**Agricultural spraying hexacopter, 10 litres**

**Who needs it, and why**
- Regional plant protection services treat small, steep or flooded fields that tractors can't enter. They buy by tender, in lots that add up to 100 aircraft a year.
- Crews share spares. Damaged assemblies must swap between aircraft with hand tools and without matching.

**Spraying**
- Carries 10 litres, filled through a 30 mm spout.
- Delivers at least 2 l/min at 3 bar and doesn't drip once shut off.
- Treats a strip at least 3 m wide in one pass.

**Flight**
- Hovers for 10 minutes with a full tank.
- Takes off at no more than 25 kg, the limit of the services' operating class.
- Is no more than 2.25 m across in flight, over the turning blades.
- Runs on the services' own lithium packs: six cells, 22.2 V, 16 Ah, 74 × 180 × 65 mm, 1.93 kg each.

**Transport and ground handling**
- Packs down without tools to 0.55 m wide, 1.2 m long and 1.35 m high.
- Packed down and empty, it stands on its own feet on a 10° slope.
- Survives a 3 g landing with a full tank, one side touching first.

**Conditions**
- Works outdoors in rain, dust and its own chemical mist, and is rinsed after each day's work.

**Maker**
- A small sheet-metal and machining shop that buys in motors and electronics.
- It doesn't work carbon-fibre laminate, and it can pay for one moulding tool in the whole product.

# The design

**Lift and current**

At 25 kg the aircraft weighs 245 N, so each of the six rotors holds 41 N in hover. I size the structure for 100 N per rotor.

The 2.25 m limit sets the propeller. Neighbouring rotors on a hexagon stand as far apart as each stands from the centre. With 635 mm (25 inch) propellers at 700 mm radius, the discs pass 65 mm apart and the width is 1,400 + 635 = 2,035 mm. A 28 inch propeller with the same gap needs 2 × 776 + 711 = 2,263 mm, which is too wide. A 22 inch one fits easily, but ideal hover power rises as the diameter falls, here by 635/559, or 14%.

Ideal hover power is about 300 W per rotor, 1.8 kW in all. I budget 3.42 kW for real blades, motors and controllers. Two packs in parallel would carry that at 154 A. In series they carry it at 77 A, with a quarter of the heat in the same cable, so I choose series at 44.4 V. Eighty percent of 16 Ah gives 568 Wh, which is 10 minutes.

The motor is a bought 6215 outrunner driving the propeller directly. Hover needs an estimated 1.1 N m at 4,100 rpm, against 1.6 N m continuous. Full throttle lifts an estimated 89 N at 6,000 rpm. Each speed controller draws 12.4 A in hover and is limited to 40 A. It is screwed to the aluminium hub floor, which takes its heat; how hot the closed hub gets has to be measured.

**Ten litres under the centre**

The liquid is the only mass that changes in flight, so it hangs on the centre line below the hub. The packs go on top, where crews reach them and a leak doesn't. A tank on top would leave the packs below it, in the spray.

The tank is hexagonal, 328 mm across flats. By frustums its inside holds about 11.7 litres. Roughly 1 litre of that lies above the filler opening and traps air, so ten go in. I spend the one moulding tool here: rotomoulded HDPE, 3 mm thick, with rounded edges. The openings are cut afterwards, and six bought bosses with M6 inserts are spin-welded in. The floor's holes for them are radial slots, because the tank swells and shrinks.

The hub is two 7075 plates, 3 mm below and 2 mm above, with 50 mm between them. An arm's 100 N acts 533 mm from the middle of its block's screws. That is 53 N m, or 1.0 kN in each plate over the 52.5 mm between their mid-planes. Laser cutting suits both plates, since every feature goes straight through.

**Which way the arms can fold**

The fold pivot lies 198 mm from the centre and 385 mm above the ground, and the rotor is 502 mm beyond it. Folded down, the rotor's axis would end 117 mm below the ground. Folded sideways, the tubes sweep from 355 to 385 mm height, and the filler cap reaches 368 mm. So the arms fold up beside the packs. The parked blades then reach 1,205 mm.

The pivot sits 15.5 mm above the arm's axis and a ball lock pin 18 mm below it, with the motor leads passing between. At 100 N of thrust the moment is 50 N m, and over 33.5 mm each pin takes 1.5 kN. The lock pin is rated at 16 kN. The thinnest seat, two cheeks of 3.65 mm, sees 34 MPa. A second pin, on a ring, slides along an eye on the arm into a hood on the block and holds the arm upright.

Blocks, sockets and motor pods are milled from 6061 bar, and all six of each are alike. The arm is 30 × 1 mm 7075 tube, sawn and drilled in a jig. At the socket's mouth it carries 100 N × 448 mm = 45 N m, which is 70 MPa. Slit clamps hold it and locating screws set its angle, so a new tube needs no matching.

**A line of nozzles wider than the motors' circle**

Nozzles under the motors would save a boom, but their line ends at 700 mm each side and their hoses would cross the arm folds. A separate boom puts nozzles at 263, 640 and 963 mm each side. It is 16 mm tube, hinged at the landing frame and braced from the side arm's block. Both hinges share one upright line, so boom and brace swing rearward together, and a ring pin locks them at either end. The brace's eye and foot have slanted bores and are sintered in nylon, which needs no tool.

Six bought 01 tips pass about 0.4 l/min each at 3 bar, 2.4 l/min in all, from a 5 l/min diaphragm pump behind the tank. Every nozzle body has its own anti-drip valve.

**Landing on one side**

A 3 g landing on one skid puts 26.2 × 9.81 × 3 / 2 = 386 N on each of two legs. The legs splay 13.5° for track, so at the leg socket's mouth the load has a 66 mm lever. That makes 25 N m, or 112 MPa in 16 × 1.5 mm 7075 tube. Foam sleeves meet the ground first. Their middles lie 61 mm beyond the legs, which puts 24 N m, or 141 MPa, in the skid's 16 × 1 mm tube.

**Leads and spray**

Motor leads run inside the arms, with slack for the fold and a split rubber seal at each end. The hub's walls are bedded in sealant and meet the roof on foam. The tie slots in the floor stay open as drains. The lamp and flow meter, which sit in the spray, have their own 5 V converter, separate from the flight controller's.

**Building and repairing it**

The lower plate comes first, with blocks, leg sockets, speed controllers and the distribution board screwed to it. Pump, tank, landing frames, walls, booms and arms follow. The roof then closes the hub, and the main leads are bolted down through its hatch. The packs go on next and the propellers last.

The arms interchange, apart from the propeller's hand and a rubber pad on the two side arms. Changing one means lifting the roof, because its leads plug in inside. I accept that, to keep the motors' connectors out of the mist, but not glue round the leads. So the split seal sits in a groove in the block, where a 1.5 mm lip holds it and squeezes its rim by 0.3 mm. A screwdriver lifts it out and a finger presses it back. The motor's plug, 19 × 8 mm, is 20.6 mm across its corners and passes the 22 mm way, pushing aside the root gasket's 20 mm rubber lip.

**Against the brief**

- **10 litres, 30 mm spout:** met by volume, 11.7 − 1 = 10.7 litres, though not within 25 kg; the filler's bore is 33 mm.
- **2 l/min at 3 bar:** to be tested. The tips are rated for 2.4 l/min, but the 5 l/min pump must still hold 3 bar behind them.
- **No dripping:** to be tested.
- **3 m strip:** to be tested. The nozzle line is 1.93 m long, and downwash decides the rest.
- **10 minutes' hover:** missed at 26.2 kg. The budget then grows to 3.42 × (26.2 / 25)^1.5 = 3.67 kW, which leaves 9.3 minutes; change 3 below brings back ten, with none to spare. A more cautious estimate of 5.4 kW would leave under seven; a thrust stand must settle it, and if it confirms that figure, other motors and propellers must be chosen.
- **25 kg:** missed with a full tank, as far as I can estimate. The budget is 14.9 kg dry and 24.9 kg full, but adding up the pieces with wiring gives about 16.2 kg dry and 26.2 kg full. Until it is weighed, only 8.8 litres may be filled.
- **2.25 m in flight:** met, 2.04 m.
- **The services' packs:** met, two in series.
- **Packed size, without tools:** met, 0.48 × 1.08 × 1.21 m.
- **10° slope:** to be tested. With the centre of mass at an estimated 482 mm and half the track at 187 mm, it tips at 21°.
- **3 g landing:** to be tested. Leg and skid stay far below the 500 MPa or so at which 7075-T6 yields, but the plastic tees and the floor need a drop test.
- **Swapping with hand tools:** met for the arms, tank, pump, landing frames and booms, given fresh thread lock and tape. Nothing needs matching.
- **Rain, dust and mist:** to be tested. The motors' windings are enamelled but open, and a rinse must show whether the arms' lead seals keep water out of the hub without glue. Dust can enter the motors and the floor's slots, and needs its own test.
- **Maker:** met for tooling, with one mould, and for carbon, since only the bought propellers are made of it. Whether the shop can mill 1,800 blocks, sockets and pods a year has to be worked out.

Four weak spots remain:
- A folded arm's lock stays elastic only to a push of about 25 N at the motor, so nobody may carry the aircraft by an arm.
- If a flight lock is left out, that arm rises at about 6 N of thrust, still on the ground. Crews must check all six.
- There is no main cut-out, since one that tripped would drop the aircraft. The battery plugs are the only isolator. A main fuse that carries the 240 A peak but blows on a short has to be worked out.
- The suction hose loops to within 20 mm of the ground, and stubble will touch it. It must be led higher or get a guard before release.

Three changes come next. The model that follows has none of them yet, and all three hold up its release:
1. The flight controller must not start the motors until it senses all six arms out and their flight locks in; the pins alone don't show it, since they also fit under folded arms.
2. The ring pin and its hood must hold a folded arm against the aircraft's weight at the motor, 16.2 × 9.81 = 159 N; their sizes have to be worked out.
3. Hub plates, blocks, sockets and pods must shed 26.2 − 25 = 1.2 kg, plus what the other changes add; where has to be worked out, and it may cost stiffness.

design.py (build123d, millimetres) builds the pieces and their assembly, and ends with product, the parts list, where each made piece names the folder of its shop programs. Its other words: bodies: what moves as one, the first standing still; joins: how the copies of a body hold; joints: a tree, each at 0 in the pose drawn; stops: copies that meet at the end of a range; order: each copy with the way it comes from, and how far; show: about six seconds of the product at work; carries: the load of its use; yearly: how many are made in a year; spec: the ratings, loads, sizes and flows of such a product; drives: what moves each axis; tools: tool points with their payload; balances: it walks, flies, swims or balances; harnesses: wires and cables with their ends, holds and runs, cut to length. Part 1 of 3:

FILE: design.py
"""Agricultural spraying hexacopter: 10 litres, six folding arms, a folding boom with six nozzles."""

import functools
from math import cos, pi, radians, sin, sqrt, tan

from build123d import *


# Holes and fasteners
CLEAR = {2.5: 2.9, 3: 3.4, 4: 4.5, 5: 5.5, 6: 6.6}  # ISO 273, medium
PITCH = {2.5: 0.45, 3: 0.5, 4: 0.7, 5: 0.8, 6: 1}
PIVOT_D, PIVOT_HOLE = 6, 6.05  # ISO 7379 shoulder screws
SHOULDER = (5, 9.5, 10, 4.5)  # ISO 7379: thread, its length, head, its height
WASHER_T = 1.6  # nylon, M6
PIN_D, PIN_HOLE, PIN_EYE_Z, RING_D, RING_RISE = 6, 6.05, 4.5, 36, 7
LEAD_IN = 0.5

# Landing frames
TUBE_D, TUBE_SEAT = 16, 16.1  # legs, rails, skids and booms
LEG_X, LEG_Y, SPLAY = 108, 115, 13.5
LEG_SPAN, RAIL_DROP = 337, 188  # along the leg, from the hub to the skid and to the rail
LEG_START, LEG_BOLT, LEG_SOCKET_L, LEG_SOCKET_D, LEG_FLATS = 20, 40, 55, 22, 20
LEG_HEAD_D, LEG_FLANGE_T, LEG_FLANGE_R = 28, 8, 5.5
TEE_D, TEE_L, TEE_STEM, TEE_SEAT, TEE_BOLT, TEE_FLATS, TEE_WINDOW, TEE_SLIT = 22, 28, 36, 10, 24, 25, 14, 1
SKID_L, SLEEVE_D, SLEEVE_L = 444, 28, 92

# Hub
ARMS, ARM_STEP = 6, 60
HUB_Z = SLEEVE_D / 2 + LEG_SPAN * cos(radians(SPLAY))
PLATE_T, FLOOR_T, HUB_H, HUB_FLAT, HUB_CORNER = 2, 3, 50, 170, 182
FLOOR_Z = HUB_Z + FLOOR_T
ARM_Z, ROOF_Z = FLOOR_Z + HUB_H / 2, FLOOR_Z + HUB_H
TOP_Z = ROOF_Z + PLATE_T
WALL_R, WALL_T, WALL_L, TAB_S, TAB_L, TAB_PLAY = 164, 2, 143, 48, 16, 0.2
FOAM_T, FOAM_GAP, FOAM_W = 3, 2, 6  # gaskets of closed-cell foam: free, squeezed, wide
PORT_S, PORT_D, AERIAL_HOLE, SMA = 20, 16, 6.6, (6.35, 0.706)  # SMA bulkhead: 1/4-36 UNS
POST_R, HATCH_FLAT, COVER_FLAT = 96, 87, 103
TRAY, TRAY_Y, TRAY_GAP, PAD_T = (236, 212), 15, 3, 5
COVER_Z = TOP_Z + FOAM_GAP
TRAY_Z = COVER_Z + PLATE_T + TRAY_GAP
PACK, PACK_X, PACK_Y = (74, 180, 65), 73, 28
PACK_Z = TRAY_Z + PLATE_T + PAD_T
STRAP_Y, STRAP_W, STRAP_T = (-35, 97), 20, 1.5
INLETS, INLET_HOLE = [(-25, -127), (-68, -113)], 20  # where the main leads pass the roof
TWIN_LEAD, LEAD_PITCH, SHRINK_T, SHRINK_TAIL, CUP_Z = (17, 9), 8, 0.6, 7, 16.5  # two 16 mm2 leads side by side in heat-shrink, and their solder cups
INLET_LEAN, INLET_BEND, GROMMET_LIP = 52, 22, 2  # the inline connectors slant on their leads, so far from upright
AS150, AS150_PITCH, INLET_H, PLUG_H, PLUG_IN, PLUG_GRIP, BOOT_D, BOOT_L = (25, 12), 13, 28, 26, 14, 0.05, 10.5, 7
PLUG_KEY = 3.5  # the bevels at the minus pole
MAST_AT, MAST_L, MAST_SCREW, MAST_FLANGE_T, MAST_WAY = (46, 146), 112, 9.5, 3, 6
ROD_D, ROD_SEAT = 8, 8.2  # mast and braces

# Electronics in the hub
BOARD_FLAT, BOARD_CORNER, BOARD_T, BOARD_GAP, BOARD_HOLE_R = 66, 72, 2, 6, 64
BOARD_Z, MAIN_PADS = FLOOR_Z + BOARD_GAP, [(11, -35), (-11, -35)]
TERMINAL, TERMINAL_PIN, STUD_L, LUG_T = (13, 13, 14), 5, 11, 1
DECK_GAP, DECK_ANGLES = 15, (60, 120, 240, 300)
DECK_Z = BOARD_Z + BOARD_T + DECK_GAP
PILOT, PILOT_PAD_T, RECEIVER, RECEIVER_S = (54, 39, 16), 3, (30, 20, 9), 42
PILOT_Z = DECK_Z + PLATE_T + PILOT_PAD_T
ESC, ESC_R, ESC_SCREWS, ESC_PORT, MR60 = (35, 84, 20), 128, [(0, -30), (0, 30)], (-6, 12), (19, 8)  # the port: across the case, and over the floor
VOLTS, MAIN_AMPS, HOVER_AMPS, PHASE_AMPS, PUMP_AMPS, AVIONICS_AMPS, AUX_AMPS = 44.4, 77, 12.4, 19, 1.4, 0.6, 0.12
THROTTLE_PINS = ("+5VAUX", "PWM5", "PWM6", "PWM1", "PWM2", "PWM3", "PWM4", "PUMP", None, "GND")  # Pixhawk PWM port: accessory rail, eight outputs, ground
POWER_PINS = ("+5V", "+5V", "GND", "VSENSE", "GND", "GND")  # Pixhawk DS-009 analogue power port; its current input, pin 3, is grounded

# Arm root; x runs outward from the stop face
MOTOR_R, HINGE_R = 700, 190
ARM_D, ARM_WALL, ARM_SEAT, BARREL_D, WIRE_WAY = 30, 1, 30.1, 36, 22
BLOCK_L, BLOCK_W, BLOCK_BORE, BLOCK_STEP = 38, 40, 35, 6
BLOCK_SCREWS = [(x, y) for x in (-33, -14) for y in (-14.5, 14.5)]
WINDOW_X, WINDOW_D = -23.5, 16
TAP_DEPTH, TAP_DRILL_DEPTH = 7.5, 9.5
HINGE_X, HINGE_Z, LOCK_Z = 8, 15.5, -18  # the pivot over the wire way and the flight lock under it share the thrust's moment
FOLD = 90  # each arm stands upright beside the packs, and the aircraft stays on its skids
CHEEK_L, CHEEK_R, EAR_R, HOOD_W = 17, 16, 9, 14
HEAD_L, HEAD_W, SOLE_Z, HEEL_R, TOE_R, KNUCKLE_R, THRUST_T = 18, 31, -27, 10, 4, 5, 0.5  # the socket's head between the cheeks
HEAD_TOP, HOOD_L = HINGE_Z + KNUCKLE_R, HINGE_X - KNUCKLE_R
LOCK_GRIP, LOCK_TIP, LOCK_SEAT_D, LOCK_SEAT_Y = 40, 7, 11, 19.7  # ball lock pin 6 x 40, and its spot faces in the cheeks
LOCK_SIDES = (-1, -1, 1) * 2  # each is drawn away from the filler and the pump's leads
STOW_Z, STOW_EYE_D, STOW_EYE_L, STOW_HOLE, STOW_DEPTH, ARM_PIN_GRIP = 26, 16, 8, 6.15, 11.5, 10  # the ring pin holds the folded arm, through an eye on the socket
STOW_X = HINGE_X + HINGE_Z - STOW_Z
HOOD_TOP, HOOD_GAP = 30, 0.5  # the hood rises past the roof's edge, to give the ring pin its lever; its gap to the roof and to the folded eye
HOOD_X, STOW_EYE_X = HUB_CORNER - HINGE_R + HOOD_GAP, HINGE_X + HOOD_TOP - HINGE_Z + HOOD_GAP
STOW_EYE_END = STOW_EYE_X + STOW_EYE_L
CLEVIS_W = HEAD_W + 2 * THRUST_T + 0.1
SEAL_T, SEAL_BORE, SEAL_SLIT, ROOT_GASKET, ROOT_RECESS = 3, 7, 0.3, (28, 20), 2.5
SEAL_MOUTH, SEAL_LIP = 27, 1.5  # the lip in the root block that holds the lead seal in its groove: its bore and thickness
SOCKET_L, SOCKET_FLOOR, KEEL_W, KEEL_Z, LEDGE_X, LEDGE_Z = 62, 21, 12, -BARREL_D / 2, 19, -16.5
PINCH_X, PINCH_Z, PINCH_R, LUG_BLEND, SOCKET_KEY_X, KEY_SEAT_Z, ROOT_KEY = (32, 58), -19.5, 4, 4.5, 46, 17.6, 2.5
ROOT_SAW_D, ROOT_SAW_X, ROOT_SAW_Z = 32, 33.5, -29.5  # where the slitting saw stops
SLIT_W, SAW_D = 1.5, 40
SAW_AT = ARM_D / 2 - 1 + SAW_D / 2  # from the arm's axis

# Motor pod; x runs outward from the rotor's axis
POD_L, POD_FLOOR, POD_W, POD_RIB, POD_STEP = 100, 48, 44, 12, 38.5
SEAT_Z, SEAT_T, WEDGE_X = 10, 9, (-46, -17)
POD_PINCH_X, POD_PINCH_Y, POD_KEY_X, POD_SLIT_X = (-92, -72), 18.5, -58, -68
LEAD_X, LEAD_Z, LEAD_WAY_X, LEAD_WAY_Z, POCKET_X, POCKET_D, POCKET_Z = -27, 6, -31, 4, -30, 22, 2  # the motor's leads
DRAIN_X, DRAIN_D, SEAT_HOLE = -40, 4, 16
BLEND_R = 8.5
ARM_L = MOTOR_R - POD_FLOOR - SEAL_T - HINGE_R - SOCKET_FLOOR
ARM_PAD, ARM_PAD_X, ARM_PAD_SINK = (42, 12, 5), -163, 1

# Motor 6215 and propeller 25 x 8
MOTOR_D, MOTOR_H, MOTOR_PCD, BASE_D, BASE_T, STATOR_D, STACK, SHAFT_D = 69.4, 40, 30, 56, 7, 62, 15, 10
PROP_D, PROP_PITCH, PROP_HUB_T, PROP_PCD, SPIGOT_D = 635, 203, 8, 20, 6
PROP_HUB_D, PROP_BAR = 31, (112, 25, 6)  # the flat bar reaches past the motor on both sides
BLADE = [(46, 20, 4.8, 0, 5), (54, 21, 4.8, 0, 5), (62, 30, 5, 12, 2.8), (71, 43, 5, 19, 0.3), (83, 52, 5, 19.5, -1), (110, 52, 4.6, None, 0), (150, 45, 3.9, None, 2.5),
         (200, 34, 3.1, None, 5), (250, 22, 2.3, None, 7), (290, 12, 1.6, None, 8.5), (PROP_D / 2, 3, 0.8, None, 9.5)]  # radius, chord, thickness, angle (None: by the pitch), height
PROP_ANGLES = (30, 157, 112, 162, 47, 154)

# Tank; z runs from the seam
TANK_FLAT, TANK_WALL, TANK_EDGE_R, WELD_SEAT, SEAT_PLAY = 164, 3, 13, 0.6, 0.2
TANK_TOP = [(TANK_FLAT, 0, 44), (144, 78, 24), (95, 90, 23), (90, 118, 22)]  # half the width across flats, height, radius of the corners
TANK_BOTTOM = [(TANK_FLAT, 0, 44), (162, 33, 42), (22, 82, 16)]
INSERT_R, INSERT_FLATS, INSERT_L, INSERT_THREAD, INSERT_PLAY = 79, 10, 13, 11, 2  # M6 inserts; slots let the tank swell and shrink
BOSS_D, BOSS_L, BOSS_FLANGE_D, BOSS_FLANGE_T = 17, 16, 22, 2  # the spin-weld bosses that carry them
SEAM_Z = HUB_Z - BOSS_FLANGE_T - TANK_TOP[-1][1]
SUMP_Z = SEAM_Z - TANK_BOTTOM[-1][1]
SPOUT_Y, SPOUT_Z, SPOUT_RISE, SPOUT_D, SPOUT_BORE = 153, 66, 6, 40, 33
ELBOW_LEG, ELBOW_R, ELBOW_TURN = 11, 30, 45
NECK_L, NECK_THREAD, NECK_PITCH, GASKET_T = 50, 45, 2, 2  # M45 x 2
CAP_D, CAP_H, CAP_DEPTH, VENT_D, VENT_X = 54, 20, 16, 2, 3.5
OUTLET_L, OUTLET_THREAD, OUTLET_PITCH, OUTLET_RELIEF, OUTLET_BORE, OUTLET_FLANGE = 18, 24, 1.5, 21.7, 14, 4  # M24 x 1.5
BOWL_D, BOWL_L, BOWL_THREAD_L, BOWL_FLOOR, BOWL_MOUTH, STRAINER_H = 30, 33, 17, 25, (24.5, 3), 12
G_QUARTER = (13.2, 1.337)  # G1/4: diameter and pitch
FITTING_L, SWIVEL_H, SWIVEL_REACH, COLLET_L = 26, 17.5, 30, 10  # push-in fittings for 12 mm hose

# Pump, behind the tank
PUMP_Y, PUMP_Z, PUMP_AXIS, PUMP_HEAD = 180, 288, 32, 56
RIB_X, FOOT_Z = (-10, 45), 33
PUMP_FEET = [(x, z) for x in RIB_X for z in (-FOOT_Z, FOOT_Z)]
PUMP_FOOT_T, PUMP_IN, PUMP_OUT, NIPPLE_L, METER_L = 5, (-65, 42), (-38, 26), 5, 39
RIB_T, RIB_SCREW_Y, RIB_EDGE = 8, (104, 154), 7
BRANCH_SPREAD, BRANCH_DIP, BRANCH_L, BRANCH_Z = 35, 40, 28, -14

# Boom; x runs outward from its pivot
BOOM_X, BOOM_RISE, BOOM_START, BOOM_END = 180, 4, 45, 830
RAIL_X, RAIL_Z = LEG_X + RAIL_DROP * sin(radians(SPLAY)), HUB_Z - RAIL_DROP * cos(radians(SPLAY))
ROOT_D, ROOT_L, TONGUE_T, TONGUE_L = 20, 74, 8, 40.5
BOOM_LOCK, LOBE_R, LOBE_X, BOOM_PIN_GRIP = 28, 7, (18, 24), 20  # the lock pin's lever, and the fork's two lobes that take the pin
FORK_H, FORK_Y, FORK_TIP, FORK_STOP = 19.8, (-16, 14), BOOM_LOCK + LOBE_R, ROOT_D / 2 + 0.1
FORK_GAP = TONGUE_T + 2 * WASHER_T + 0.2
NOZZLE_X, NOZZLE_BOLT_Z, PORT_Z, PORT_X, NOZZLE_END = (83, 461, 785), -16, -27, 24, -80
CLAMP_D, CLAMP_W, CLAMP_EARS, CLAMP_END, NOZZLE_TAB, M3_WASHER_T = 21, 10, 8, -19.6, 3.5, 0.5
TIP_D, TIP_L, TIP_END = 19, 41, 3
BRACE_SLOPE, BRACE_FOOT_X, BRACE_L, EYE_H, EYE_DROP, EYE_SEAT, COLLAR_BORE, POST_D = 14, 484, 479, 15.8, 12, 10, 16.3, 11

# Turned outlines (radius, z), from the end that is cut first
NECK = [(NECK_THREAD / 2 - 1.5, NECK_L), (NECK_THREAD / 2, NECK_L - 1.5), (NECK_THREAD / 2, (NECK_THREAD - SPOUT_D) / 2), (SPOUT_D / 2, 0)]
CAP = [(CAP_D / 2 - 0.5, 0), (CAP_D / 2, 0.5), (CAP_D / 2, CAP_H - 1.5), (CAP_D / 2 - 1.5, CAP_H)]
OUTLET = [(OUTLET_THREAD / 2 - 1.2, OUTLET_L), (OUTLET_THREAD / 2, OUTLET_L - 1.2), (OUTLET_THREAD / 2, OUTLET_FLANGE), (BOWL_D / 2, OUTLET_FLANGE), (BOWL_D / 2, 0)]
BOWL = [(BOWL_D / 2 - 4, BOWL_L), (BOWL_D / 2, BOWL_L - 4), (BOWL_D / 2, 0)]
SKID_PLUG = [(6.2, -14), (6.9, -13), (6.9, 0), (11, 0), (11, 5), (8, 8)]  # the foam stands proud of it, and meets the ground first
BOOM_TIP = [(TIP_D / 2, 0), (TIP_D / 2, TIP_L - 1), (TIP_D / 2 - 1, TIP_L)]
MAST_FOOT = [(5.3, 15), (5.8, 14.5), (5.8, MAST_FLANGE_T), (13, MAST_FLANGE_T), (13, 0)]

UP = (Align.CENTER, Align.CENTER, Align.MIN)
CUT = Mode.SUBTRACT


def polar(r, angle):
    return r * cos(radians(angle)), r * sin(radians(angle))


def circle_of(r, count, start=0):
    return [polar(r, start + 360 * k / count) for k in range(count)]


def turn(point, angle):
    return tuple(Vector(*point).rotate(Axis.Z, angle))[:len(point)]


def rod(d, start, end, mode=Mode.ADD):
    """A cylinder from one point to another, in the part being built."""
    way = Vector(end) - Vector(start)
    with Locations(Plane(start, z_dir=way)):
        Cylinder(d / 2, way.length, align=UP, mode=mode)


def bore(d, start, end, lead_in=0):
    rod(d, start, end, CUT)
    if lead_in:
        with Locations(Plane(start, z_dir=Vector(end) - Vector(start))):
            Cone(d / 2 + lead_in, d / 2, lead_in, align=UP, mode=CUT)


def blind_m4(start, way):
    for d, depth in ((4, TAP_DEPTH), (4 - PITCH[4], TAP_DRILL_DEPTH)):
        bore(d, start, Vector(start) + Vector(way) * depth)


def outline(points):
    """A polygon; a third number rounds that corner."""
    with BuildSketch() as face:
        Polygon(*[p[:2] for p in points], align=None)
        for x, y, r in (p for p in points if len(p) > 2):
            fillet(face.vertices().sort_by_distance((x, y, 0))[0], r)
    return face.sketch


def half_section(points):
    return Plane.XZ * outline([(0, points[0][1]), *points, (0, points[-1][1])])


def hexagon(flat, corner, r):
    """Corners under the arms, cut off at the radius corner."""
    with BuildSketch() as face:
        RegularPolygon(flat, ARMS, major_radius=False)
        RegularPolygon(corner, ARMS, major_radius=False, rotation=ARM_STEP / 2, mode=Mode.INTERSECT)
        fillet(face.vertices(), r)
    return face.sketch


def mirrored(piece):
    with BuildPart() as part:
        add(piece)
        mirror(about=Plane.XZ, mode=Mode.REPLACE)
    return part.part


def tube(d, wall, length, holes=()):
    """Along z; holes are (z, angle, through both walls, screw size)."""
    with BuildPart() as part:
        with BuildSketch():
            Circle(d / 2)
            Circle(d / 2 - wall, mode=CUT)
        extrude(amount=length)
        for z, angle, through, size in holes:
            bore(CLEAR[size], (*polar(d, angle), z), (*polar(-d * through, angle), z))
    return part.part


# ---------------------------------------------------------------- hub

ROOT_HOLES = [turn((HINGE_R + x, y), ARM_STEP * k) for k in range(ARMS) for x, y in BLOCK_SCREWS]
SIDE_HOLES, LEG_HOLES = ([p for p in ROOT_HOLES if (abs(p[1]) > BLOCK_W) == legs] for legs in (False, True))  # the legs hang on the front and rear blocks
POSTS, INSERTS, BOARD_HOLES = circle_of(POST_R, ARMS), circle_of(INSERT_R, ARMS), circle_of(BOARD_HOLE_R, ARMS)
RIB_HOLES = [(x, y) for x in RIB_X for y in RIB_SCREW_Y]
DECK_HOLES = [polar(BOARD_HOLE_R, angle) for angle in DECK_ANGLES]
BAYS = [Rot(0, 0, ARM_STEP * (k - 0.5)) for k in range(ARMS)]  # each arm's speed controller lies along the wall before it
ESC_HOLES = [tuple((bay * Pos(ESC_R + x, y)).position)[:2] for bay in BAYS for x, y in ESC_SCREWS]
ESC_TIES = [bay * Pos(101, -32) * Rot(0, 0, 90) for bay in BAYS]  # x along the bundle
MAST_HOLES = [(MAST_AT[0], MAST_AT[1] + end * MAST_SCREW) for end in (-1, 1)]


def hatch_outline(flat):
    return outline([(*p, 12) for p in circle_of(flat / cos(pi / ARMS), ARMS, ARM_STEP / 2)])


def hub_plate():
    """What both plates share."""
    with BuildSketch() as face:
        add(hexagon(HUB_FLAT, HUB_CORNER, 5))
        with Locations(ROOT_HOLES):
            Circle(CLEAR[4] / 2, mode=CUT)
        with Locations(POSTS):
            Circle(CLEAR[3] / 2, mode=CUT)
    return face.sketch


def make_lower_plate():
    with BuildPart() as part:
        with BuildSketch():
            add(hub_plate())
            with PolarLocations(WALL_R + WALL_T / 2, ARMS, ARM_STEP / 2), Locations((0, -TAB_S), (0, TAB_S)):
                Rectangle(WALL_T + 2 * TAB_PLAY, TAB_L + 2 * TAB_PLAY, mode=CUT)
            with PolarLocations(INSERT_R, ARMS):
                SlotCenterToCenter(INSERT_PLAY, CLEAR[6], mode=CUT)
            for size, places in ((4, RIB_HOLES), (3, BOARD_HOLES + ESC_HOLES)):
                with Locations(places):
                    Circle(CLEAR[size] / 2, mode=CUT)
            with PolarLocations(BOOM_X + 5, 2):  # room for the brace eyes
                SlotCenterToCenter(10, 14, mode=CUT)
            with Locations(ESC_TIES), GridLocations(0, 8.5, 1, 2):  # for cable ties; they also drain the hub
                RectangleRounded(5, 3, 0.6, mode=CUT)
        extrude(amount=FLOOR_T)
    return part.part


def make_upper_plate():
    with BuildPart() as part:
        with BuildSketch():
            add(hub_plate())
            add(hatch_outline(HATCH_FLAT), mode=CUT)  # hatch
            with Locations(INLETS):
                Circle(INLET_HOLE / 2 + 0.1, mode=CUT)
            with Locations(MAST_HOLES):
                Circle(CLEAR[3] / 2, mode=CUT)
            with Locations(MAST_AT):
                Circle(6, mode=CUT)
        extrude(amount=PLATE_T)
    return part.part


def wall(hole_s=0, hole_d=0):
    """Bedded in polyurethane sealant along its foot and in the wedge at each root block; a foam strip seals its top."""
    with BuildPart() as part:
        with BuildSketch():
            with Locations((0, -FOAM_GAP / 2)):
                Rectangle(WALL_L, HUB_H - FOAM_GAP)
            with Locations((-TAB_S, -HUB_H / 2), (TAB_S, -HUB_H / 2)):
                Rectangle(TAB_L, 2 * (FLOOR_T - TAB_PLAY))
            if hole_d:
                with Locations((hole_s, 0)):
                    Circle(hole_d / 2, mode=CUT)
        extrude(amount=WALL_T)
    return part.part


def make_side_wall():
    return wall()


def make_port_wall():
    return wall(PORT_S, PORT_D + 0.2)


def make_aerial_wall():
    return wall(0, AERIAL_HOLE)


def make_wall_gasket():
    """Under the roof, from one root block to the next."""
    ends = [(x, ((WALL_R + WALL_T / 2 + x) * sin(pi / ARMS) - BLOCK_W / 2) / cos(pi / ARMS)) for x in (FOAM_W / 2, -FOAM_W / 2)]
    with BuildPart() as part:
        extrude(outline(ends + [(x, -y) for x, y in ends[::-1]]), FOAM_T)
    return part.part


def make_hatch_gasket():
    """Its ears keep the spacers that limit its squeeze."""
    with BuildPart() as part:
        with BuildSketch():
            add(hatch_outline(HATCH_FLAT + FOAM_W))
            with Locations(POSTS):
                Circle(FOAM_W)
                Circle(3, mode=CUT)
            add(hatch_outline(HATCH_FLAT), mode=CUT)
        extrude(amount=FOAM_T)
    return part.part


def make_hatch_cover():
    with BuildPart() as part:
        with BuildSketch():
            add(hatch_outline(COVER_FLAT))
            with Locations(POSTS):
                Circle(CLEAR[3] / 2, mode=CUT)
        extrude(amount=PLATE_T)
    return part.part


def make_battery_tray():
    with BuildPart() as part:
        with BuildSketch():
            with Locations((0, TRAY_Y)):
                RectangleRounded(*TRAY, 8)
                with GridLocations(0, 22, 1, 7):  # lightening slots
                    SlotOverall(46, 12, mode=CUT)
            with Locations(POSTS):
                Circle(CLEAR[3] / 2, mode=CUT)
            with Locations([(side * PACK_X, y) for side in (-1, 1) for y in STRAP_Y]), GridLocations(PACK[0] + 3, 0, 2, 1):
                RectangleRounded(3, STRAP_W + 2, 0.8, mode=CUT)
        extrude(amount=PLATE_T)
    return part.part


def make_battery_pad():
    with BuildPart() as part:
        with BuildSketch():
            RectangleRounded(PACK[0] - 4, PACK[1] - 4, 3)
            with Locations([(x - PACK_X, y - PACK_Y) for x, y in POSTS[:2]]):  # round the tray's screw heads
                Circle(4, mode=CUT)
        extrude(amount=PAD_T)
    return part.part


def make_distribution_board():
    with BuildPart() as part:
        with BuildSketch():
            add(hexagon(BOARD_FLAT, BOARD_CORNER, 3))
            with Locations(BOARD_HOLES):
                Circle(1.6, mode=CUT)
            with Locations(MAIN_PADS):
                Circle(TERMINAL_PIN / 2 + 0.1, mode=CUT)
        extrude(amount=BOARD_T)
    return part.part


def make_controller_deck():
    x, y = DECK_HOLES[0]
    with BuildPart() as part:
        with BuildSketch() as face:
            Rectangle(2 * x, PILOT[1] + 3)
            with Locations((-x, 0), (x, 0)):
                SlotCenterToCenter(2 * y, 12, rotation=90)
            fillet(face.vertices().filter_by(lambda v: abs(v.Y) < y / 2), 5)
            with Locations(DECK_HOLES):
                Circle(CLEAR[3] / 2, mode=CUT)
        extrude(amount=PLATE_T)
    return part.part


def make_controller_pad():
    with BuildPart() as part:
        with BuildSketch():
            RectangleRounded(PILOT[0] - 4, PILOT[1] - 4, 3)
        extrude(amount=PILOT_PAD_T)
    return part.part


# ---------------------------------------------------------------- arms

def across_hinge(y, z=HINGE_Z):
    return HINGE_X, y, z


def block_side():
    """A cheek: a quarter round over the pivot, down to the ear that takes the flight lock."""
    h = HUB_H / 2
    return outline([(-BLOCK_L, -h), (CHEEK_L, -h, EAR_R), (CHEEK_L, h, CHEEK_R), (-BLOCK_L, h)])


def hood_plan():
    w = HOOD_W / 2
    return outline([(HOOD_X, -w), (HOOD_L, -w), (HOOD_L, w), (HOOD_X, w)])


def make_root_block():
    """A clevis between the hub plates. Its cheeks take the arm's pivot and flight lock, its face stops the arm when it is out; its hood stops the folded arm and takes the ring pin."""
    w, h = BLOCK_W / 2, HUB_H / 2
    with BuildPart() as part:
        extrude(Plane.XZ * block_side(), w, both=True)
        Box(CHEEK_L, CLEVIS_W, HUB_H, align=(Align.MIN, Align.CENTER, Align.CENTER), mode=CUT)
        extrude(Plane.XY.offset(HEAD_TOP) * hood_plan(), HOOD_TOP - HEAD_TOP)
        groove = SQUEEZE - BLOCK_STEP  # the lead seal's, cut behind its lip with a T-slot cutter
        bore(BLOCK_BORE, (-BLOCK_L, 0, 0), (groove - SEAL_LIP, 0, 0), 1)
        bore(SEAL_MOUTH, (groove - SEAL_LIP, 0, 0), (groove, 0, 0))
        bore(ARM_D, (groove, 0, 0), (SEAL_T - BLOCK_STEP, 0, 0))
        bore(WIRE_WAY, (0, 0, 0), (-BLOCK_STEP, 0, 0), LEAD_IN)
        bore(WINDOW_D, (WINDOW_X, -h, 0), (WINDOW_X, h, 0))
        bore(WINDOW_D, (WINDOW_X, 0, -h), (WINDOW_X, 0, h))
        bore(PIVOT_HOLE, across_hinge(w), across_hinge(-w), LEAD_IN)
        for side in (-1, 1):
            seat = across_hinge(side * LOCK_SEAT_Y, LOCK_Z)
            bore(LOCK_SEAT_D, seat, across_hinge(side * w, LOCK_Z))
            bore(PIN_HOLE, seat, across_hinge(0, LOCK_Z))
        bore(STOW_HOLE, (STOW_X, 0, HOOD_TOP), (STOW_X, 0, HOOD_TOP - STOW_DEPTH), LEAD_IN)  # it drains under the hood
        for x, y in BLOCK_SCREWS:
            for way in (-1, 1):
                blind_m4((x, y, way * h), (0, 0, -way))
        bore(5, (BOOM_X - HINGE_R, 0, -h), (BOOM_X - HINGE_R, 0, 0))  # M5, used on the side arms for a brace's pivot
    return part.part


def socket_section():
    with BuildSketch() as face:
        Circle(BARREL_D / 2)
        Rectangle(KEEL_W + 1, PINCH_R + 0.5 - PINCH_Z, align=(Align.CENTER, Align.MAX))
        fillet(face.vertices().filter_by(lambda v: -BARREL_D / 2 < v.Y < -1), BLEND_R)
    return face.sketch


def eye_section():
    with BuildSketch() as face:
        add(socket_section())
        Rectangle(STOW_EYE_D, STOW_Z, align=(Align.CENTER, Align.MIN))
        with Locations((0, STOW_Z)):
            Circle(STOW_EYE_D / 2)
        fillet(face.vertices().filter_by(lambda v: 1 < v.Y < BARREL_D / 2), BLEND_R)
    return face.sketch


def head_section():
    w, low = HEAD_W / 2, SOLE_Z - 0.5
    return outline([(-w, low), (w, low), (w, HEAD_TOP), (-w, HEAD_TOP)])


def socket_side():
    """The barrel, and under it a row of three lugs: the flight lock's, and two for the pinch screws."""
    top = STOW_Z + STOW_EYE_D
    with BuildSketch() as face:
        add(outline([(0, top), (0, SOLE_Z, HEEL_R), (HEAD_L, SOLE_Z, TOE_R), (HEAD_L, KEEL_Z), (SOCKET_L, KEEL_Z), (SOCKET_L, top)]))
        with Locations([(x, PINCH_Z) for x in PINCH_X]):
            Circle(PINCH_R)
        with Locations((PINCH_X[1], PINCH_Z)):
            Rectangle(SOCKET_L - PINCH_X[1], PINCH_R, align=Align.MIN)
        fillet(face.vertices().filter_by(lambda v: abs(v.Y - KEEL_Z) < 0.01 and 1 < v.X < PINCH_X[1]), LUG_BLEND)
    return face.sketch


def keel_flank(side):
    """What is cut away beside the keel, to seat the pinch screws."""
    near, far = side * KEEL_W / 2, side * BARREL_D / 2
    return outline([(LEDGE_X, near, LUG_BLEND), (SOCKET_L + 5, near), (SOCKET_L + 5, far), (LEDGE_X, far)])


def make_arm_socket():
    with BuildPart() as part:
        extrude(Plane.YZ.offset(HEAD_L) * socket_section(), SOCKET_L, dir=(1, 0, 0))
        extrude(Plane.YZ.offset(HEAD_L) * eye_section(), STOW_EYE_END - HEAD_L, dir=(1, 0, 0))
        with Locations((HEAD_L, 0, HEAD_TOP)):  # the eye's foot meets the hood when the arm is folded
            Box(STOW_EYE_X - HEAD_L, BARREL_D, STOW_EYE_D, align=(Align.MIN, Align.CENTER, Align.MIN), mode=CUT)
        extrude(Plane.YZ.offset(HEAD_L) * head_section(), HEAD_L + 1, dir=(-1, 0, 0))
        extrude(Plane.XZ * socket_side(), BARREL_D, both=True, mode=Mode.INTERSECT)
        fillet(part.edges().filter_by(Axis.Y).sort_by_distance((0, 0, HEAD_TOP))[0], KNUCKLE_R)
        for side in (-1, 1):
            extrude(Plane.XY.offset(LEDGE_Z) * keel_flank(side), BARREL_D, dir=(0, 0, -1), mode=CUT)
        bore(ARM_SEAT, (SOCKET_L, 0, 0), (SOCKET_FLOOR, 0, 0), LEAD_IN)
        bore(WIRE_WAY, (0, 0, 0), (SOCKET_FLOOR, 0, 0))
        bore(ROOT_GASKET[0], (0, 0, 0), (ROOT_RECESS, 0, 0))
        with BuildSketch(Plane.XZ):
            SlotCenterPoint((SOCKET_L, ROOT_SAW_Z), (ROOT_SAW_X, ROOT_SAW_Z), ROOT_SAW_D)
        extrude(amount=SLIT_W / 2, both=True, mode=CUT)
        for d, z in ((PIVOT_HOLE, HINGE_Z), (PIN_HOLE, LOCK_Z)):
            bore(d, across_hinge(HEAD_W / 2, z), across_hinge(-HEAD_W / 2, z), LEAD_IN)
        for x in PINCH_X:
            bore(CLEAR[3], (x, KEEL_W / 2, PINCH_Z), (x, 0, PINCH_Z))
            bore(3, (x, 0, PINCH_Z), (x, -KEEL_W, PINCH_Z))
        bore(PIN_HOLE, (STOW_EYE_END, 0, STOW_Z), (STOW_EYE_X, 0, STOW_Z), LEAD_IN)
        bore(6, (SOCKET_KEY_X, 0, BARREL_D), (SOCKET_KEY_X, 0, KEY_SEAT_Z))
        bore(ROOT_KEY, (SOCKET_KEY_X, 0, KEY_SEAT_Z), (SOCKET_KEY_X, 0, 0))
    return part.part


def make_root_gasket():
    """Squeezed when the arm is out, it seals the hinge and keeps the flight lock loaded; its lip guards the leads when the arm is folded."""
    return ring(*ROOT_GASKET, SEAL_T)


def make_lead_seal():
    """A split disc that grips the motor's leads and shuts their way, in the root block and in the pod."""
    with BuildPart() as part:
        with BuildSketch():
            Circle(ARM_D / 2)
            Circle(SEAL_BORE / 2, mode=CUT)
            Rectangle(ARM_D, SEAL_SLIT, align=(Align.MIN, Align.CENTER), mode=CUT)
        extrude(amount=SEAL_T)
    return part.part


def make_arm_pad():
    with BuildPart() as part:
        with BuildSketch():
            RectangleRounded(*ARM_PAD[:2], 3)
        extrude(amount=ARM_PAD[2])
    return part.part


ARM_TUBE = (ARM_D, ARM_WALL, ARM_L, [(SOCKET_KEY_X - SOCKET_FLOOR, 180, False, ROOT_KEY), (ARM_L + SEAL_T + POD_FLOOR + POD_KEY_X, 0, False, 3)])


def make_arm_tube():
    return tube(*ARM_TUBE)


def pod_section():
    """The barrel, drawn out at both sides into ribs, one of them for the pinch screws."""
    r, corner = BARREL_D / 2, Vector(POD_W / 2, POD_RIB / 2)
    touch = corner * (r / corner.length) ** 2 + Vector(-corner.Y, corner.X) * (r * sqrt(corner.length**2 - r**2) / corner.length**2)
    side = [(touch.X, -touch.Y), (corner.X, -corner.Y, 3), (corner.X, corner.Y, 3), (touch.X, touch.Y)]
    with BuildSketch() as face:
        Circle(r)
        add(outline(side + [(-x, -y, *rest) for x, y, *rest in side]))
    return face.sketch


def pod_side():
    high, slope = BARREL_D / 2 + 2, (WEDGE_X[1] - WEDGE_X[0]) / (BARREL_D / 2 + SEAT_Z - SEAT_T)
    return outline([(-POD_L, -high), (WEDGE_X[0] - 2 * slope, -high), (WEDGE_X[1], SEAT_Z - SEAT_T, BLEND_R), (POD_W, SEAT_Z - SEAT_T),
                    (POD_W, SEAT_Z), (-POD_STEP, SEAT_Z, BLEND_R), (-POD_STEP, high), (-POD_L, high)])


def pod_plan():
    with BuildSketch() as face:
        Circle(POD_W / 2 + 1)
        Rectangle(POD_L, POD_W + 2, align=(Align.MAX, Align.CENTER))
    return face.sketch


MOTOR_HOLES, PROP_HOLES = circle_of(MOTOR_PCD / 2, 4, 45), circle_of(PROP_PCD / 2, 4, 45)


def make_motor_pod():
    with BuildPart() as part:
        extrude(Plane.YZ.offset(-POD_L) * pod_section(), POD_L + POD_W / 2 + 2, dir=(1, 0, 0))
        extrude(Plane.XZ * pod_side(), POD_W, both=True, mode=Mode.INTERSECT)
        extrude(pod_plan(), BARREL_D, both=True, mode=Mode.INTERSECT)
        bore(ARM_SEAT, (-POD_L, 0, 0), (-POD_FLOOR, 0, 0), LEAD_IN)
        bore(WIRE_WAY, (-POD_FLOOR, 0, LEAD_WAY_Z), (LEAD_WAY_X, 0, LEAD_WAY_Z))  # the motor's plug passes
        bore(POCKET_D, (POCKET_X, 0, BARREL_D), (POCKET_X, 0, POCKET_Z))
        bore(DRAIN_D, (DRAIN_X, 0, 0), (DRAIN_X, 0, -BARREL_D))
        bore(SEAT_HOLE, (0, 0, SEAT_Z), (0, 0, 0))
        with BuildSketch():
            SlotCenterPoint((-POD_L, SAW_AT), (POD_SLIT_X, SAW_AT), SAW_D)
        extrude(amount=SLIT_W / 2, both=True, mode=CUT)
        with BuildSketch(Plane.XY.offset(POD_RIB / 2)):  # seats for the pinch screws
            with Locations([(x, POD_PINCH_Y + 3) for x in POD_PINCH_X]):
                SlotCenterToCenter(6, 6, rotation=90)
        extrude(amount=BARREL_D, mode=CUT)
        for x in POD_PINCH_X:
            bore(CLEAR[3], (x, POD_PINCH_Y, POD_RIB), (x, POD_PINCH_Y, 0))
            bore(3, (x, POD_PINCH_Y, 0), (x, POD_PINCH_Y, -BARREL_D / 2))
        bore(6, (POD_KEY_X, 0, -BARREL_D), (POD_KEY_X, 0, -KEY_SEAT_Z))
        bore(3, (POD_KEY_X, 0, -KEY_SEAT_Z), (POD_KEY_X, 0, 0))
        for x, y in MOTOR_HOLES:
            bore(CLEAR[4], (x, y, SEAT_Z), (x, y, 0))
    return part.part


def make_propeller_washer():
    with BuildPart() as part:
        with BuildSketch():
            Circle(15)
            Circle(SPIGOT_D / 2, mode=CUT)
            with Locations(PROP_HOLES):
                Circle(CLEAR[3] / 2, mode=CUT)
        extrude(amount=PLATE_T)
    return part.part


# ---------------------------------------------------------------- landing frames

LEG = (TUBE_D, 1.5, LEG_SPAN - LEG_START - TEE_SEAT, [(TEE_BOLT - TEE_SEAT, 0, True, 3), (LEG_SPAN - TEE_SEAT - RAIL_DROP, 0, True, 3), (LEG_SPAN - TEE_SEAT - LEG_BOLT, 90, True, 3)])
RAIL = (TUBE_D, 1, 2 * (LEG_Y - TEE_SEAT), [(TEE_BOLT - TEE_SEAT, 0, True, 3), (2 * LEG_Y - TEE_SEAT - TEE_BOLT, 0, True, 3), (LEG_Y - TEE_SEAT, 90 + SPLAY, True, 3)])
SKID = (TUBE_D, 1, SKID_L, [(SKID_L / 2 + end * LEG_Y, 0, True, 3) for end in (-1, 1)])
SKID_SLEEVE = (SLEEVE_D, (SLEEVE_D - TUBE_D) / 2, SLEEVE_L, [])


LEG_SCREWS = [(x - LEG_X, y - LEG_Y) for x, y in LEG_HOLES[:len(BLOCK_SCREWS)]]
LEG_AXIS = Plane.XY.rotated((0, -SPLAY, 0))


def leg_flange():
    """Reaches from the leg under a root block's four screws."""
    (x, y), r, e = turn((LEG_X, LEG_Y), -ARM_STEP), LEG_HEAD_D / 2 + 1, LEG_FLANGE_R
    (inner, near), (outer, far) = ((HINGE_R + u - x, v - y) for u, v in BLOCK_SCREWS[::3])
    corners = [(-r, -r, r - 1), (r, -r, r - 1), (outer + e, near, r), (outer + e, far + e, e), (inner - e, far + e, e), (-r, near, r)]
    return outline([(*turn(p[:2], ARM_STEP), p[2]) for p in corners])


@functools.cache
def make_leg_socket():
    """The origin lies on the leg's axis, in the hub's underside. The flange takes the leg's bending into a root block"""
    def along(depth, y=0):
        return LEG_AXIS.from_local_coords((0, y, -depth))

    with BuildPart() as part:
        extrude(leg_flange(), LEG_FLANGE_T, dir=(0, 0, -1))
        rod(LEG_HEAD_D, (0, 0, 0), (0, 0, -LEG_START))
        split(bisect_by=LEG_AXIS.offset(-LEG_FLANGE_T))
        rod(LEG_SOCKET_D, along(LEG_FLANGE_T), along(LEG_SOCKET_L))
        bore(TUBE_SEAT, along(LEG_SOCKET_L), along(LEG_START), LEAD_IN)
        with Locations(LEG_AXIS), Locations([(0, way * LEG_FLATS, 5 - LEG_BOLT) for way in (-1, 1)]):  # flats for the cross bolt's head and nut
            Box(LEG_FLATS, LEG_FLATS, LEG_SOCKET_L, align=(Align.CENTER, Align.CENTER, Align.MAX), mode=CUT)
        bore(CLEAR[3], along(LEG_BOLT, -LEG_HEAD_D), along(LEG_BOLT, LEG_HEAD_D))
        for x, y in LEG_SCREWS:
            bore(CLEAR[4], (x, y, 0), (x, y, -LEG_FLANGE_T))
    return part.part


def make_mirrored_leg_socket():
    return mirrored(make_leg_socket())


def make_leg():
    return tube(*LEG)


def make_leg_rail():
    return tube(*RAIL)


def make_skid():
    return tube(*SKID)


def make_skid_sleeve():
    return tube(*SKID_SLEEVE)


def make_tube_tee():
    """One tube passes along y, the other ends in the stem; two bolts draw the slit shut on both."""
    with BuildPart() as part:
        rod(TEE_D, (0, -TEE_L / 2, 0), (0, TEE_L / 2, 0))
        chamfer(part.edges().filter_by(GeomType.CIRCLE), 0.8)
        rod(TEE_D - 0.5, (0, 0, 0), (0, 0, TEE_STEM))
        chamfer(part.edges().sort_by(Axis.Z)[-1], 0.8)
        for z in (0, TEE_BOLT):
            rod(9, (-TEE_FLATS / 2, 0, z), (TEE_FLATS / 2, 0, z))
            bore(CLEAR[3], (-TEE_D, 0, z), (TEE_D, 0, z))
        for end in (-1, 1):
            bore(TUBE_SEAT, (0, end * TEE_L / 2, 0), (0, 0, 0), LEAD_IN)
        bore(TUBE_SEAT, (0, 0, TEE_STEM), (0, 0, TEE_SEAT), LEAD_IN)
        Box(TEE_SLIT, TEE_L, TEE_STEM, align=UP, mode=CUT)
        bore(TEE_WINDOW, (0, 0, TEE_SEAT), (0, 0, 0))
    return part.part


def make_skid_plug():
    with BuildPart() as part:
        revolve(half_section(SKID_PLUG))
    return part.part


# ---------------------------------------------------------------- tank

def inset(points, by):
    """An open line of (width, height) points from the seam to a flat end of the tank, moved inward, and run on 15 past the seam."""
    points = [Vector(*p[:2]) for p in (*points, (0, points[-1][1]))]
    ways = [(b - a).normalized() for a, b in zip(points, points[1:])]
    normals = [Vector(-w.Y, w.X) for w in ways]
    moved = [points[0] + normals[0] * by, *(p + (m + n) * (by / (1 + m.dot(n))) for p, m, n in zip(points[1:], normals, normals[1:]))]
    moved[0] -= ways[0] * ((15 + moved[0].Y) / ways[0].Y)
    return [(p.X, p.Y) for p in moved]


def upper_edges(shape):
    return shape.edges().filter_by(lambda e: e.center().Z > -14)


@functools.cache
def tank_body(upper, by=0):
    """One half of the solid inside the tank's outer skin, or inside a skin that lies deeper by so much."""
    rows = TANK_TOP if upper else TANK_BOTTOM
    with BuildPart() as part:
        for (flat, z), (outer, _, r) in zip(inset(rows, by), rows):
            with BuildSketch(Plane.XY.offset(z)) as level:
                RegularPolygon(flat, ARMS, major_radius=False)
                fillet(level.vertices(), r + flat - outer)
        loft(ruled=True)
        for row in rows[1:]:
            hollow = row == TANK_TOP[2]  # at the plinth's foot
            fillet(part.edges().filter_by(lambda e: e.bounding_box().size.Z < 0.1).group_by(lambda e: round(abs(e.center().Z + by - row[1]), 1))[0], TANK_EDGE_R + (by if hollow else -by))
        if upper:
            add(filler_pad(by))
    return part.part


def filler_pad(by):
    """The raised flat in the front wall that takes the filler elbow."""
    top, lean = 96, tan(radians(SPOUT_RISE))
    front = inset([(SPOUT_Y + SPOUT_Z * lean, 0), (SPOUT_Y - (top - SPOUT_Z) * lean, top)], by)
    back, flank = inset([(60, 0), (30, top)], by), inset([(36, 0), (29, top)], by)
    with BuildPart() as pad:
        extrude(Plane.YZ * outline([(-y, z) for y, z in front] + [(y - 100, z) for y, z in back[::-1]]), TANK_FLAT, both=True)
        extrude(Plane.XZ * outline(flank + [(-x, z) for x, z in flank[::-1]]), 2 * TANK_FLAT, both=True, mode=Mode.INTERSECT)
        fillet(upper_edges(pad), 10 - by)
        split(bisect_by=Plane.XY.offset(15))
    return pad.part


SPOUT = Plane((0, -SPOUT_Y, SPOUT_Z), x_dir=(1, 0, 0), z_dir=(0, -cos(radians(SPOUT_RISE)), sin(radians(SPOUT_RISE))))


@functools.cache
def tank_solid(by=0):
    with BuildPart() as lower:
        add(tank_body(False, by), rotation=(180, 0, 0))
        split(bisect_by=Plane.XY, keep=Keep.BOTTOM)
    with BuildPart() as part:
        add(tank_body(True, by))
        split(bisect_by=Plane.XY)
        add(lower.part)
    return part.part


def make_tank():
    """One moulding in one colour; the openings and weld seats of the filler, the outlet and the six bosses are cut afterwards."""
    sump, top = -TANK_BOTTOM[-1][1], TANK_TOP[-1][1]
    with BuildPart() as part:
        add(tank_solid())
        add(tank_solid(TANK_WALL), mode=CUT)
        bore(SPOUT_BORE, SPOUT.from_local_coords((0, 0, 5)), SPOUT.from_local_coords((0, 0, -8)))
        bore(SPOUT_D + SEAT_PLAY, SPOUT.from_local_coords((0, 0, 5)), SPOUT.from_local_coords((0, 0, -WELD_SEAT)))
        bore(OUTLET_BORE, (0, 0, sump), (0, 0, 0))
        bore(BOWL_D + SEAT_PLAY, (0, 0, sump), (0, 0, sump + WELD_SEAT))
        for x, y in INSERTS:
            bore(BOSS_D, (x, y, top), (x, y, top - 2 * TANK_WALL))
    return part.part


def make_filler_neck():
    with BuildPart() as part:
        revolve(half_section(NECK))
        bore(SPOUT_BORE, (0, 0, NECK_L), (0, 0, 0), LEAD_IN)
    return part.part


def make_filler_cap():
    with BuildPart() as part:
        revolve(half_section(CAP))
        bore(NECK_THREAD, (0, 0, 0), (0, 0, CAP_DEPTH))
        for x in (-VENT_X, 0, VENT_X):  # the vent valve's stem, and its two air holes
            bore(VENT_D, (x, 0, 0), (x, 0, CAP_H))
    return part.part

def ring(outer, inner, height):
    with BuildPart() as part:
        with BuildSketch():
            Circle(outer / 2)
            Circle(inner / 2, mode=CUT)
        extrude(amount=height)
    return part.part


def make_cap_gasket():
    return ring(NECK_THREAD + 0.2, SPOUT_BORE, GASKET_T)


def make_bowl_gasket():
    """Stretched over the outlet's thread, it stays in the relief when the bowl is off."""
    return ring(BOWL_D, OUTLET_RELIEF - 0.2, GASKET_T)


def make_tank_outlet():
    relief = ring(BOWL_D, OUTLET_RELIEF, 3)
    with BuildPart() as part:
        revolve(half_section(OUTLET))
        with Locations((0, 0, OUTLET_FLANGE)):
            add(relief, mode=CUT)
        bore(OUTLET_BORE, (0, 0, OUTLET_L), (0, 0, 0))
    return part.part


def make_strainer_bowl():
    with BuildPart() as part:
        revolve(half_section(BOWL))
        bore(OUTLET_THREAD, (0, 0, 0), (0, 0, BOWL_THREAD_L))
        bore(OUTLET_THREAD - OUTLET_PITCH, (0, 0, 0), (0, 0, BOWL_FLOOR))
        bore(BOWL_MOUTH[0], (0, 0, 0), (0, 0, BOWL_MOUTH[1]))
        bore(G_QUARTER[0], (0, 0, 0), (0, 0, BOWL_L))
    return part.part


def make_pump_rib():
    """Drawn flat: x runs rearward from the hub's centre, y up from its underside. Two of them stand on edge between the hub and the pump's feet."""
    front, low = RIB_SCREW_Y[0] - RIB_EDGE, PUMP_Z - FOOT_Z - RIB_EDGE - HUB_Z
    with BuildPart() as part:
        extrude(outline([(front, 0), (front, -13, 4), (PUMP_Y - 20, -20, 25), (PUMP_Y - 14, low, 4), (PUMP_Y, low, 2), (PUMP_Y, 0, 4)]), RIB_T)
        for y in RIB_SCREW_Y:
            blind_m4((y, 0, RIB_T / 2), (0, -1, 0))
        for z in (-FOOT_Z, FOOT_Z):
            blind_m4((PUMP_Y, PUMP_Z + z - HUB_Z, RIB_T / 2), (-1, 0, 0))
    return part.part


# ---------------------------------------------------------------- booms and mast

BOOM_TUBE, BRACE, MAST = (TUBE_D, 1, BOOM_END - BOOM_START, []), (ROD_D, 1, BRACE_L, []), (ROD_D, 1, MAST_L, [])
BRACE_WAY = Vector(cos(radians(BRACE_SLOPE)), 0, -sin(radians(BRACE_SLOPE)))
BRACE_START = Vector(BOOM_X, 0, FLOOR_Z - EYE_DROP) + BRACE_WAY * EYE_SEAT
BOOM = Pos(BOOM_X, 0, RAIL_Z) * Rot(0, -BOOM_RISE, 0)


def fork_plan():
    """One lobe lies along the boom when it is out, the other when it is folded."""
    (front, back), inner, r = FORK_Y, RAIL_X - BOOM_X - 11, LOBE_R - 0.5
    return outline([(inner, front, 2), (LOBE_X[0], front, 3), (LOBE_X[1], -r, 5.5), (FORK_TIP, -r, r), (FORK_TIP, r, r), (LOBE_R + 3, LOBE_R + 3, 10), (r, FORK_TIP, r), (-r, FORK_TIP, r), (-LOBE_R - 3, back, 10), (inner, back, 2)])


def fork_pocket():
    h = FORK_GAP / 2
    return outline([(-FORK_STOP, -h, 5.2), (FORK_TIP + 8, -h), (FORK_TIP + 12, 0), (FORK_TIP + 8, h), (-FORK_STOP, h, 5.2)])


BOOM_LOCKS = [(BOOM_LOCK, 0), (0, BOOM_LOCK)]


def make_boom_fork():
    """Sits on the leg rail. The pocket's front wall stops the boom when it is out, its inner wall when it is folded."""
    rail = RAIL_X - BOOM_X
    with BuildPart() as part:
        extrude(fork_plan(), FORK_H / 2, both=True)
        extrude(Plane.XZ.offset(FORK_STOP) * fork_pocket(), 2 * FORK_TIP, dir=(0, 1, 0), mode=CUT)
        extrude(Plane.YZ.offset(-FORK_STOP) * fork_pocket(), 2 * FORK_TIP, dir=(1, 0, 0), mode=CUT)
        bore(TUBE_SEAT, (rail, FORK_Y[1], 0), (rail, FORK_Y[0], 0), LEAD_IN)
        for x, y, d in ((rail, 0, CLEAR[3]), (0, 0, PIVOT_HOLE), *((*p, PIN_HOLE) for p in BOOM_LOCKS)):  # both cheeks alike: the left fork is the right one turned over
            bore(d, (x, y, FORK_H), (x, y, -FORK_H))
    return part.part


def make_boom_root():
    """Turned about the boom's axis, z; the tongue is cut level, at the boom's rise to it."""
    level = Plane.XY.rotated((0, BOOM_RISE, 0))
    with BuildPart() as part:
        with BuildSketch(Plane.XZ):
            Circle(ROOT_D / 2)
            Rectangle(ROOT_D / 2, ROOT_L, align=Align.MIN)
            split(bisect_by=Plane.YZ)
        revolve()
        with Locations(level), Locations([(way * (TONGUE_T + ROOT_D) / 2, 0, TONGUE_L) for way in (-1, 1)]):
            Box(ROOT_D, 2 * ROOT_D, ROOT_L, align=(Align.CENTER, Align.CENTER, Align.MAX), mode=CUT)
        bore(TUBE_SEAT, (0, 0, ROOT_L), (0, 0, BOOM_START), LEAD_IN)
        for z, d in ((0, PIVOT_HOLE), (BOOM_LOCK, PIN_HOLE)):
            bore(d, level.from_local_coords((-ROOT_D, 0, z)), level.from_local_coords((ROOT_D, 0, z)))
    return part.part


def make_boom_tube():
    return tube(*BOOM_TUBE)


def make_boom_tip():
    with BuildPart() as part:
        revolve(half_section(BOOM_TIP))
        bore(TUBE_SEAT, (0, 0, 0), (0, 0, TIP_L - TIP_END), LEAD_IN)
    return part.part


def make_brace():
    return tube(*BRACE)


def make_brace_eye():
    """The origin lies on the pivot, in the root block's underside."""
    centre = Vector(0, 0, -EYE_DROP)
    with BuildPart() as part:
        rod(11.5, centre, centre + BRACE_WAY * 30)
        bore(12, (0, 0, -EYE_H - 0.1), (0, 0, -2 * EYE_H))  # room for the pivot's head
        rod(12.5, (0, 0, -0.1), (0, 0, -EYE_H - 0.1))
        bore(PIVOT_D + 0.3, (0, 0, 0), (0, 0, -2 * EYE_H))
        bore(ROD_SEAT, centre + BRACE_WAY * 30, centre + BRACE_WAY * (EYE_SEAT - 1), LEAD_IN)
    return part.part


def make_brace_foot():
    """A collar on the boom, with a post that takes the brace's outer end."""
    here = Plane(BOOM * Pos(BRACE_FOOT_X, 0, 0))
    mouth, floor, knee = (here.to_local_coords(BRACE_START + BRACE_WAY * (BRACE_L + s)) for s in (-20, 1, 8))
    with BuildPart() as part:
        rod(CLAMP_D, (-8, 0, 0), (8, 0, 0))
        rod(POST_D, (knee.X, 0, 0), knee)
        rod(11.5, knee, mouth)
        with Locations(knee):
            Sphere(6)
        for end in (-1, 1):
            bore(COLLAR_BORE, (end * 8, 0, 0), (0, 0, 0), LEAD_IN)
        bore(ROD_SEAT, mouth, floor, LEAD_IN)
    return part.part


def clamp_outline():
    with BuildSketch() as face:
        Circle(CLAMP_D / 2)
        Rectangle(CLAMP_EARS, -CLAMP_END, align=(Align.CENTER, Align.MAX))
        fillet(face.vertices().filter_by(lambda v: -CLAMP_D / 2 < v.Y < -1), 4.5)
    return face.sketch


def make_nozzle_clamp():
    """One screw holds the nozzle's tab to the near ear and draws the ring shut on the boom."""
    with BuildPart() as part:
        with BuildSketch():
            add(clamp_outline())
            Circle(TUBE_SEAT / 2, mode=CUT)
            Rectangle(SLIT_W, CLAMP_D, align=(Align.CENTER, Align.MAX), mode=CUT)
        extrude(amount=CLAMP_W / 2, both=True)
        for way, d in ((-1, CLEAR[3]), (1, 3)):
            bore(TUBE_SEAT, (0, 0, way * CLAMP_W / 2), (0, 0, 0), LEAD_IN)
            bore(d, (way * CLAMP_EARS, NOZZLE_BOLT_Z, 0), (0, NOZZLE_BOLT_Z, 0))
    return part.part


def make_mast():
    return tube(*MAST)


def make_mast_foot():
    with BuildPart() as part:
        revolve(half_section(MAST_FOOT))
        bore(ROD_SEAT, (0, 0, MAST_FOOT[0][1]), (0, 0, MAST_FLANGE_T))
        bore(MAST_WAY, (0, 0, 0), (0, 0, MAST_FLANGE_T), 1)
        for y in (-MAST_SCREW, MAST_SCREW):
            bore(CLEAR[3], (0, y, 0), (0, y, MAST_FLANGE_T))
    return part.part


# ---------------------------------------------------------------- bought units

BEARING_Z = (2, 27)  # two 6800, 10 x 19 x 5


def make_motor_base():
    with BuildPart() as part:
        revolve(half_section([(BASE_D / 2, 0), (MOTOR_D / 2 - 1, 3), (MOTOR_D / 2 - 1, BASE_T), (12, BASE_T), (12, 32)]))
        with BuildSketch():  # cooling air
            with Locations(circle_of(24, 8, 22.5)):
                Circle(3)
        extrude(amount=BASE_T, mode=CUT)
        with Locations((LEAD_X, 0, 0)):  # the rubber boot from which the three leads come
            Box(6, 11, 7, align=(Align.MIN, Align.CENTER, Align.MAX))
        bore(16, (0, 0, 0), (0, 0, 32))
        bore(19, (0, 0, 0), (0, 0, BEARING_Z[0] + 5))
        bore(19, (0, 0, 32), (0, 0, BEARING_Z[1]))
        for x, y in MOTOR_HOLES:
            bore(4, (x, y, 0), (x, y, BASE_T))
    return part.part


def make_motor_bearing():
    return ring(19, SHAFT_D + 0.06, 5)


def make_motor_stator():
    with BuildPart() as part:
        with Locations((0, 0, 21)):
            Cylinder(STATOR_D / 2, STACK)
            Cylinder(STATOR_D / 2 - 2, STACK + 7)  # the coils' ends
            Cylinder(12, MOTOR_H, mode=CUT)
            with PolarLocations(STATOR_D / 2 - 4, 24):
                Box(12, 1.2, MOTOR_H, mode=CUT)
    return part.part


def make_motor_bell():
    r, magnets = MOTOR_D / 2, STATOR_D / 2 + 0.4
    with BuildPart() as part:
        revolve(half_section([(SHAFT_D / 2, 1), (SHAFT_D / 2, 32), (6, 32), (6, 34), (15, 34), (15, 35), (magnets, 35), (magnets, 8), (r, 8), (r, 35.5),
                              (r - 3, 38), (16, 38), (15, MOTOR_H), (SPIGOT_D / 2, MOTOR_H), (SPIGOT_D / 2, MOTOR_H + 5), (SPIGOT_D / 2 - 1, MOTOR_H + 6)]))
        rod(13, (0, 0, 1), (0, 0, BEARING_Z[0]))  # the clip that carries the lift
        with BuildSketch(Plane.XY.offset(34)):
            with PolarLocations(23.5, 6, 30):
                RectangleRounded(11, 14, 3)
        extrude(amount=6, mode=CUT)
        for x, y in PROP_HOLES:
            bore(3, (x, y, MOTOR_H), (x, y, 33))
    return part.part


def blade_section(r, chord, thick, angle, z):
    """A cambered aerofoil at the radius r, its leading edge toward +y."""
    rise = PROP_PITCH / (2 * pi * r) if angle is None else tan(radians(angle))
    along, across = Vector(0, 1, rise).normalized(), Vector(0, -rise, 1).normalized()

    def point(s, side):
        half = 5 * thick * (0.297 * sqrt(s) - 0.126 * s - 0.352 * s**2 + 0.284 * s**3 - 0.103 * s**4) + 0.25 * s
        return Vector(r, 0, z) + along * (chord * (0.45 - s)) + across * (side * half + (0.12 * chord * s * (1 - s) if rise else 0))

    stations = (1, 0.8, 0.55, 0.3, 0.12, 0.03)
    points = [*(point(s, 1) for s in stations), point(0, 0), *(point(s, -1) for s in stations[::-1])]
    return Face(Wire([Edge.make_spline(points, parameters=list(range(len(points)))), Edge.make_line(points[-1], points[0])]))


@functools.cache
def make_propeller_ccw():
    with BuildPart() as part:
        with BuildSketch(Plane.XY.offset(PROP_HUB_T)):
            RectangleRounded(*PROP_BAR[:2], 6)
        extrude(amount=-PROP_BAR[2])
        chamfer(part.edges().filter_by(Plane.XY), 0.4)
        Cylinder(PROP_HUB_D / 2, PROP_HUB_T, align=UP, rotation=(0, 0, 90))
        blade = loft([blade_section(*row) for row in BLADE], mode=Mode.PRIVATE)
        with PolarLocations(0, 2):
            add(blade)
        bore(SPIGOT_D + 0.1, (0, 0, 0), (0, 0, PROP_HUB_T))
        for x, y in PROP_HOLES:
            bore(3.2, (x, y, -1), (x, y, PROP_HUB_T + 1))
    return part.part


def make_propeller_cw():
    return mirrored(make_propeller_ccw())


def make_speed_controller():
    """Its base lies on the hub's floor, on heat-conducting paste; the supply and throttle leads leave toward -y."""
    with BuildPart() as part:
        with BuildSketch():
            RectangleRounded(*ESC[:2], 1)
        extrude(amount=ESC[2])
        with Locations((0, 0, ESC[2])), GridLocations(4.5, 0, 7, 1):  # fins
            Box(2.5, ESC[1], 5, mode=CUT)
        with Locations((ESC_PORT[0], ESC[1] / 2, ESC_PORT[1])):  # MR60 socket for the motor
            Box(MR60[0] + 0.3, 16.4, MR60[1] + 0.3, mode=CUT)
        for x, y in ESC_SCREWS:
            bore(3, (x, y, 0), (x, y, 7))
    return part.part


def make_main_terminal():
    with BuildPart() as part:
        Box(*TERMINAL, align=UP)
        rod(TERMINAL_PIN, (0, 0, 0), (0, 0, -BOARD_T - 1))
        rod(6, (0, 0, TERMINAL[2]), (0, 0, TERMINAL[2] + STUD_L))
    return part.part


def case(size, r):
    with BuildPart() as part:
        Box(*size, align=UP)
        fillet(part.edges(), r)
    return part.part


def make_battery():
    return case(PACK, 5)
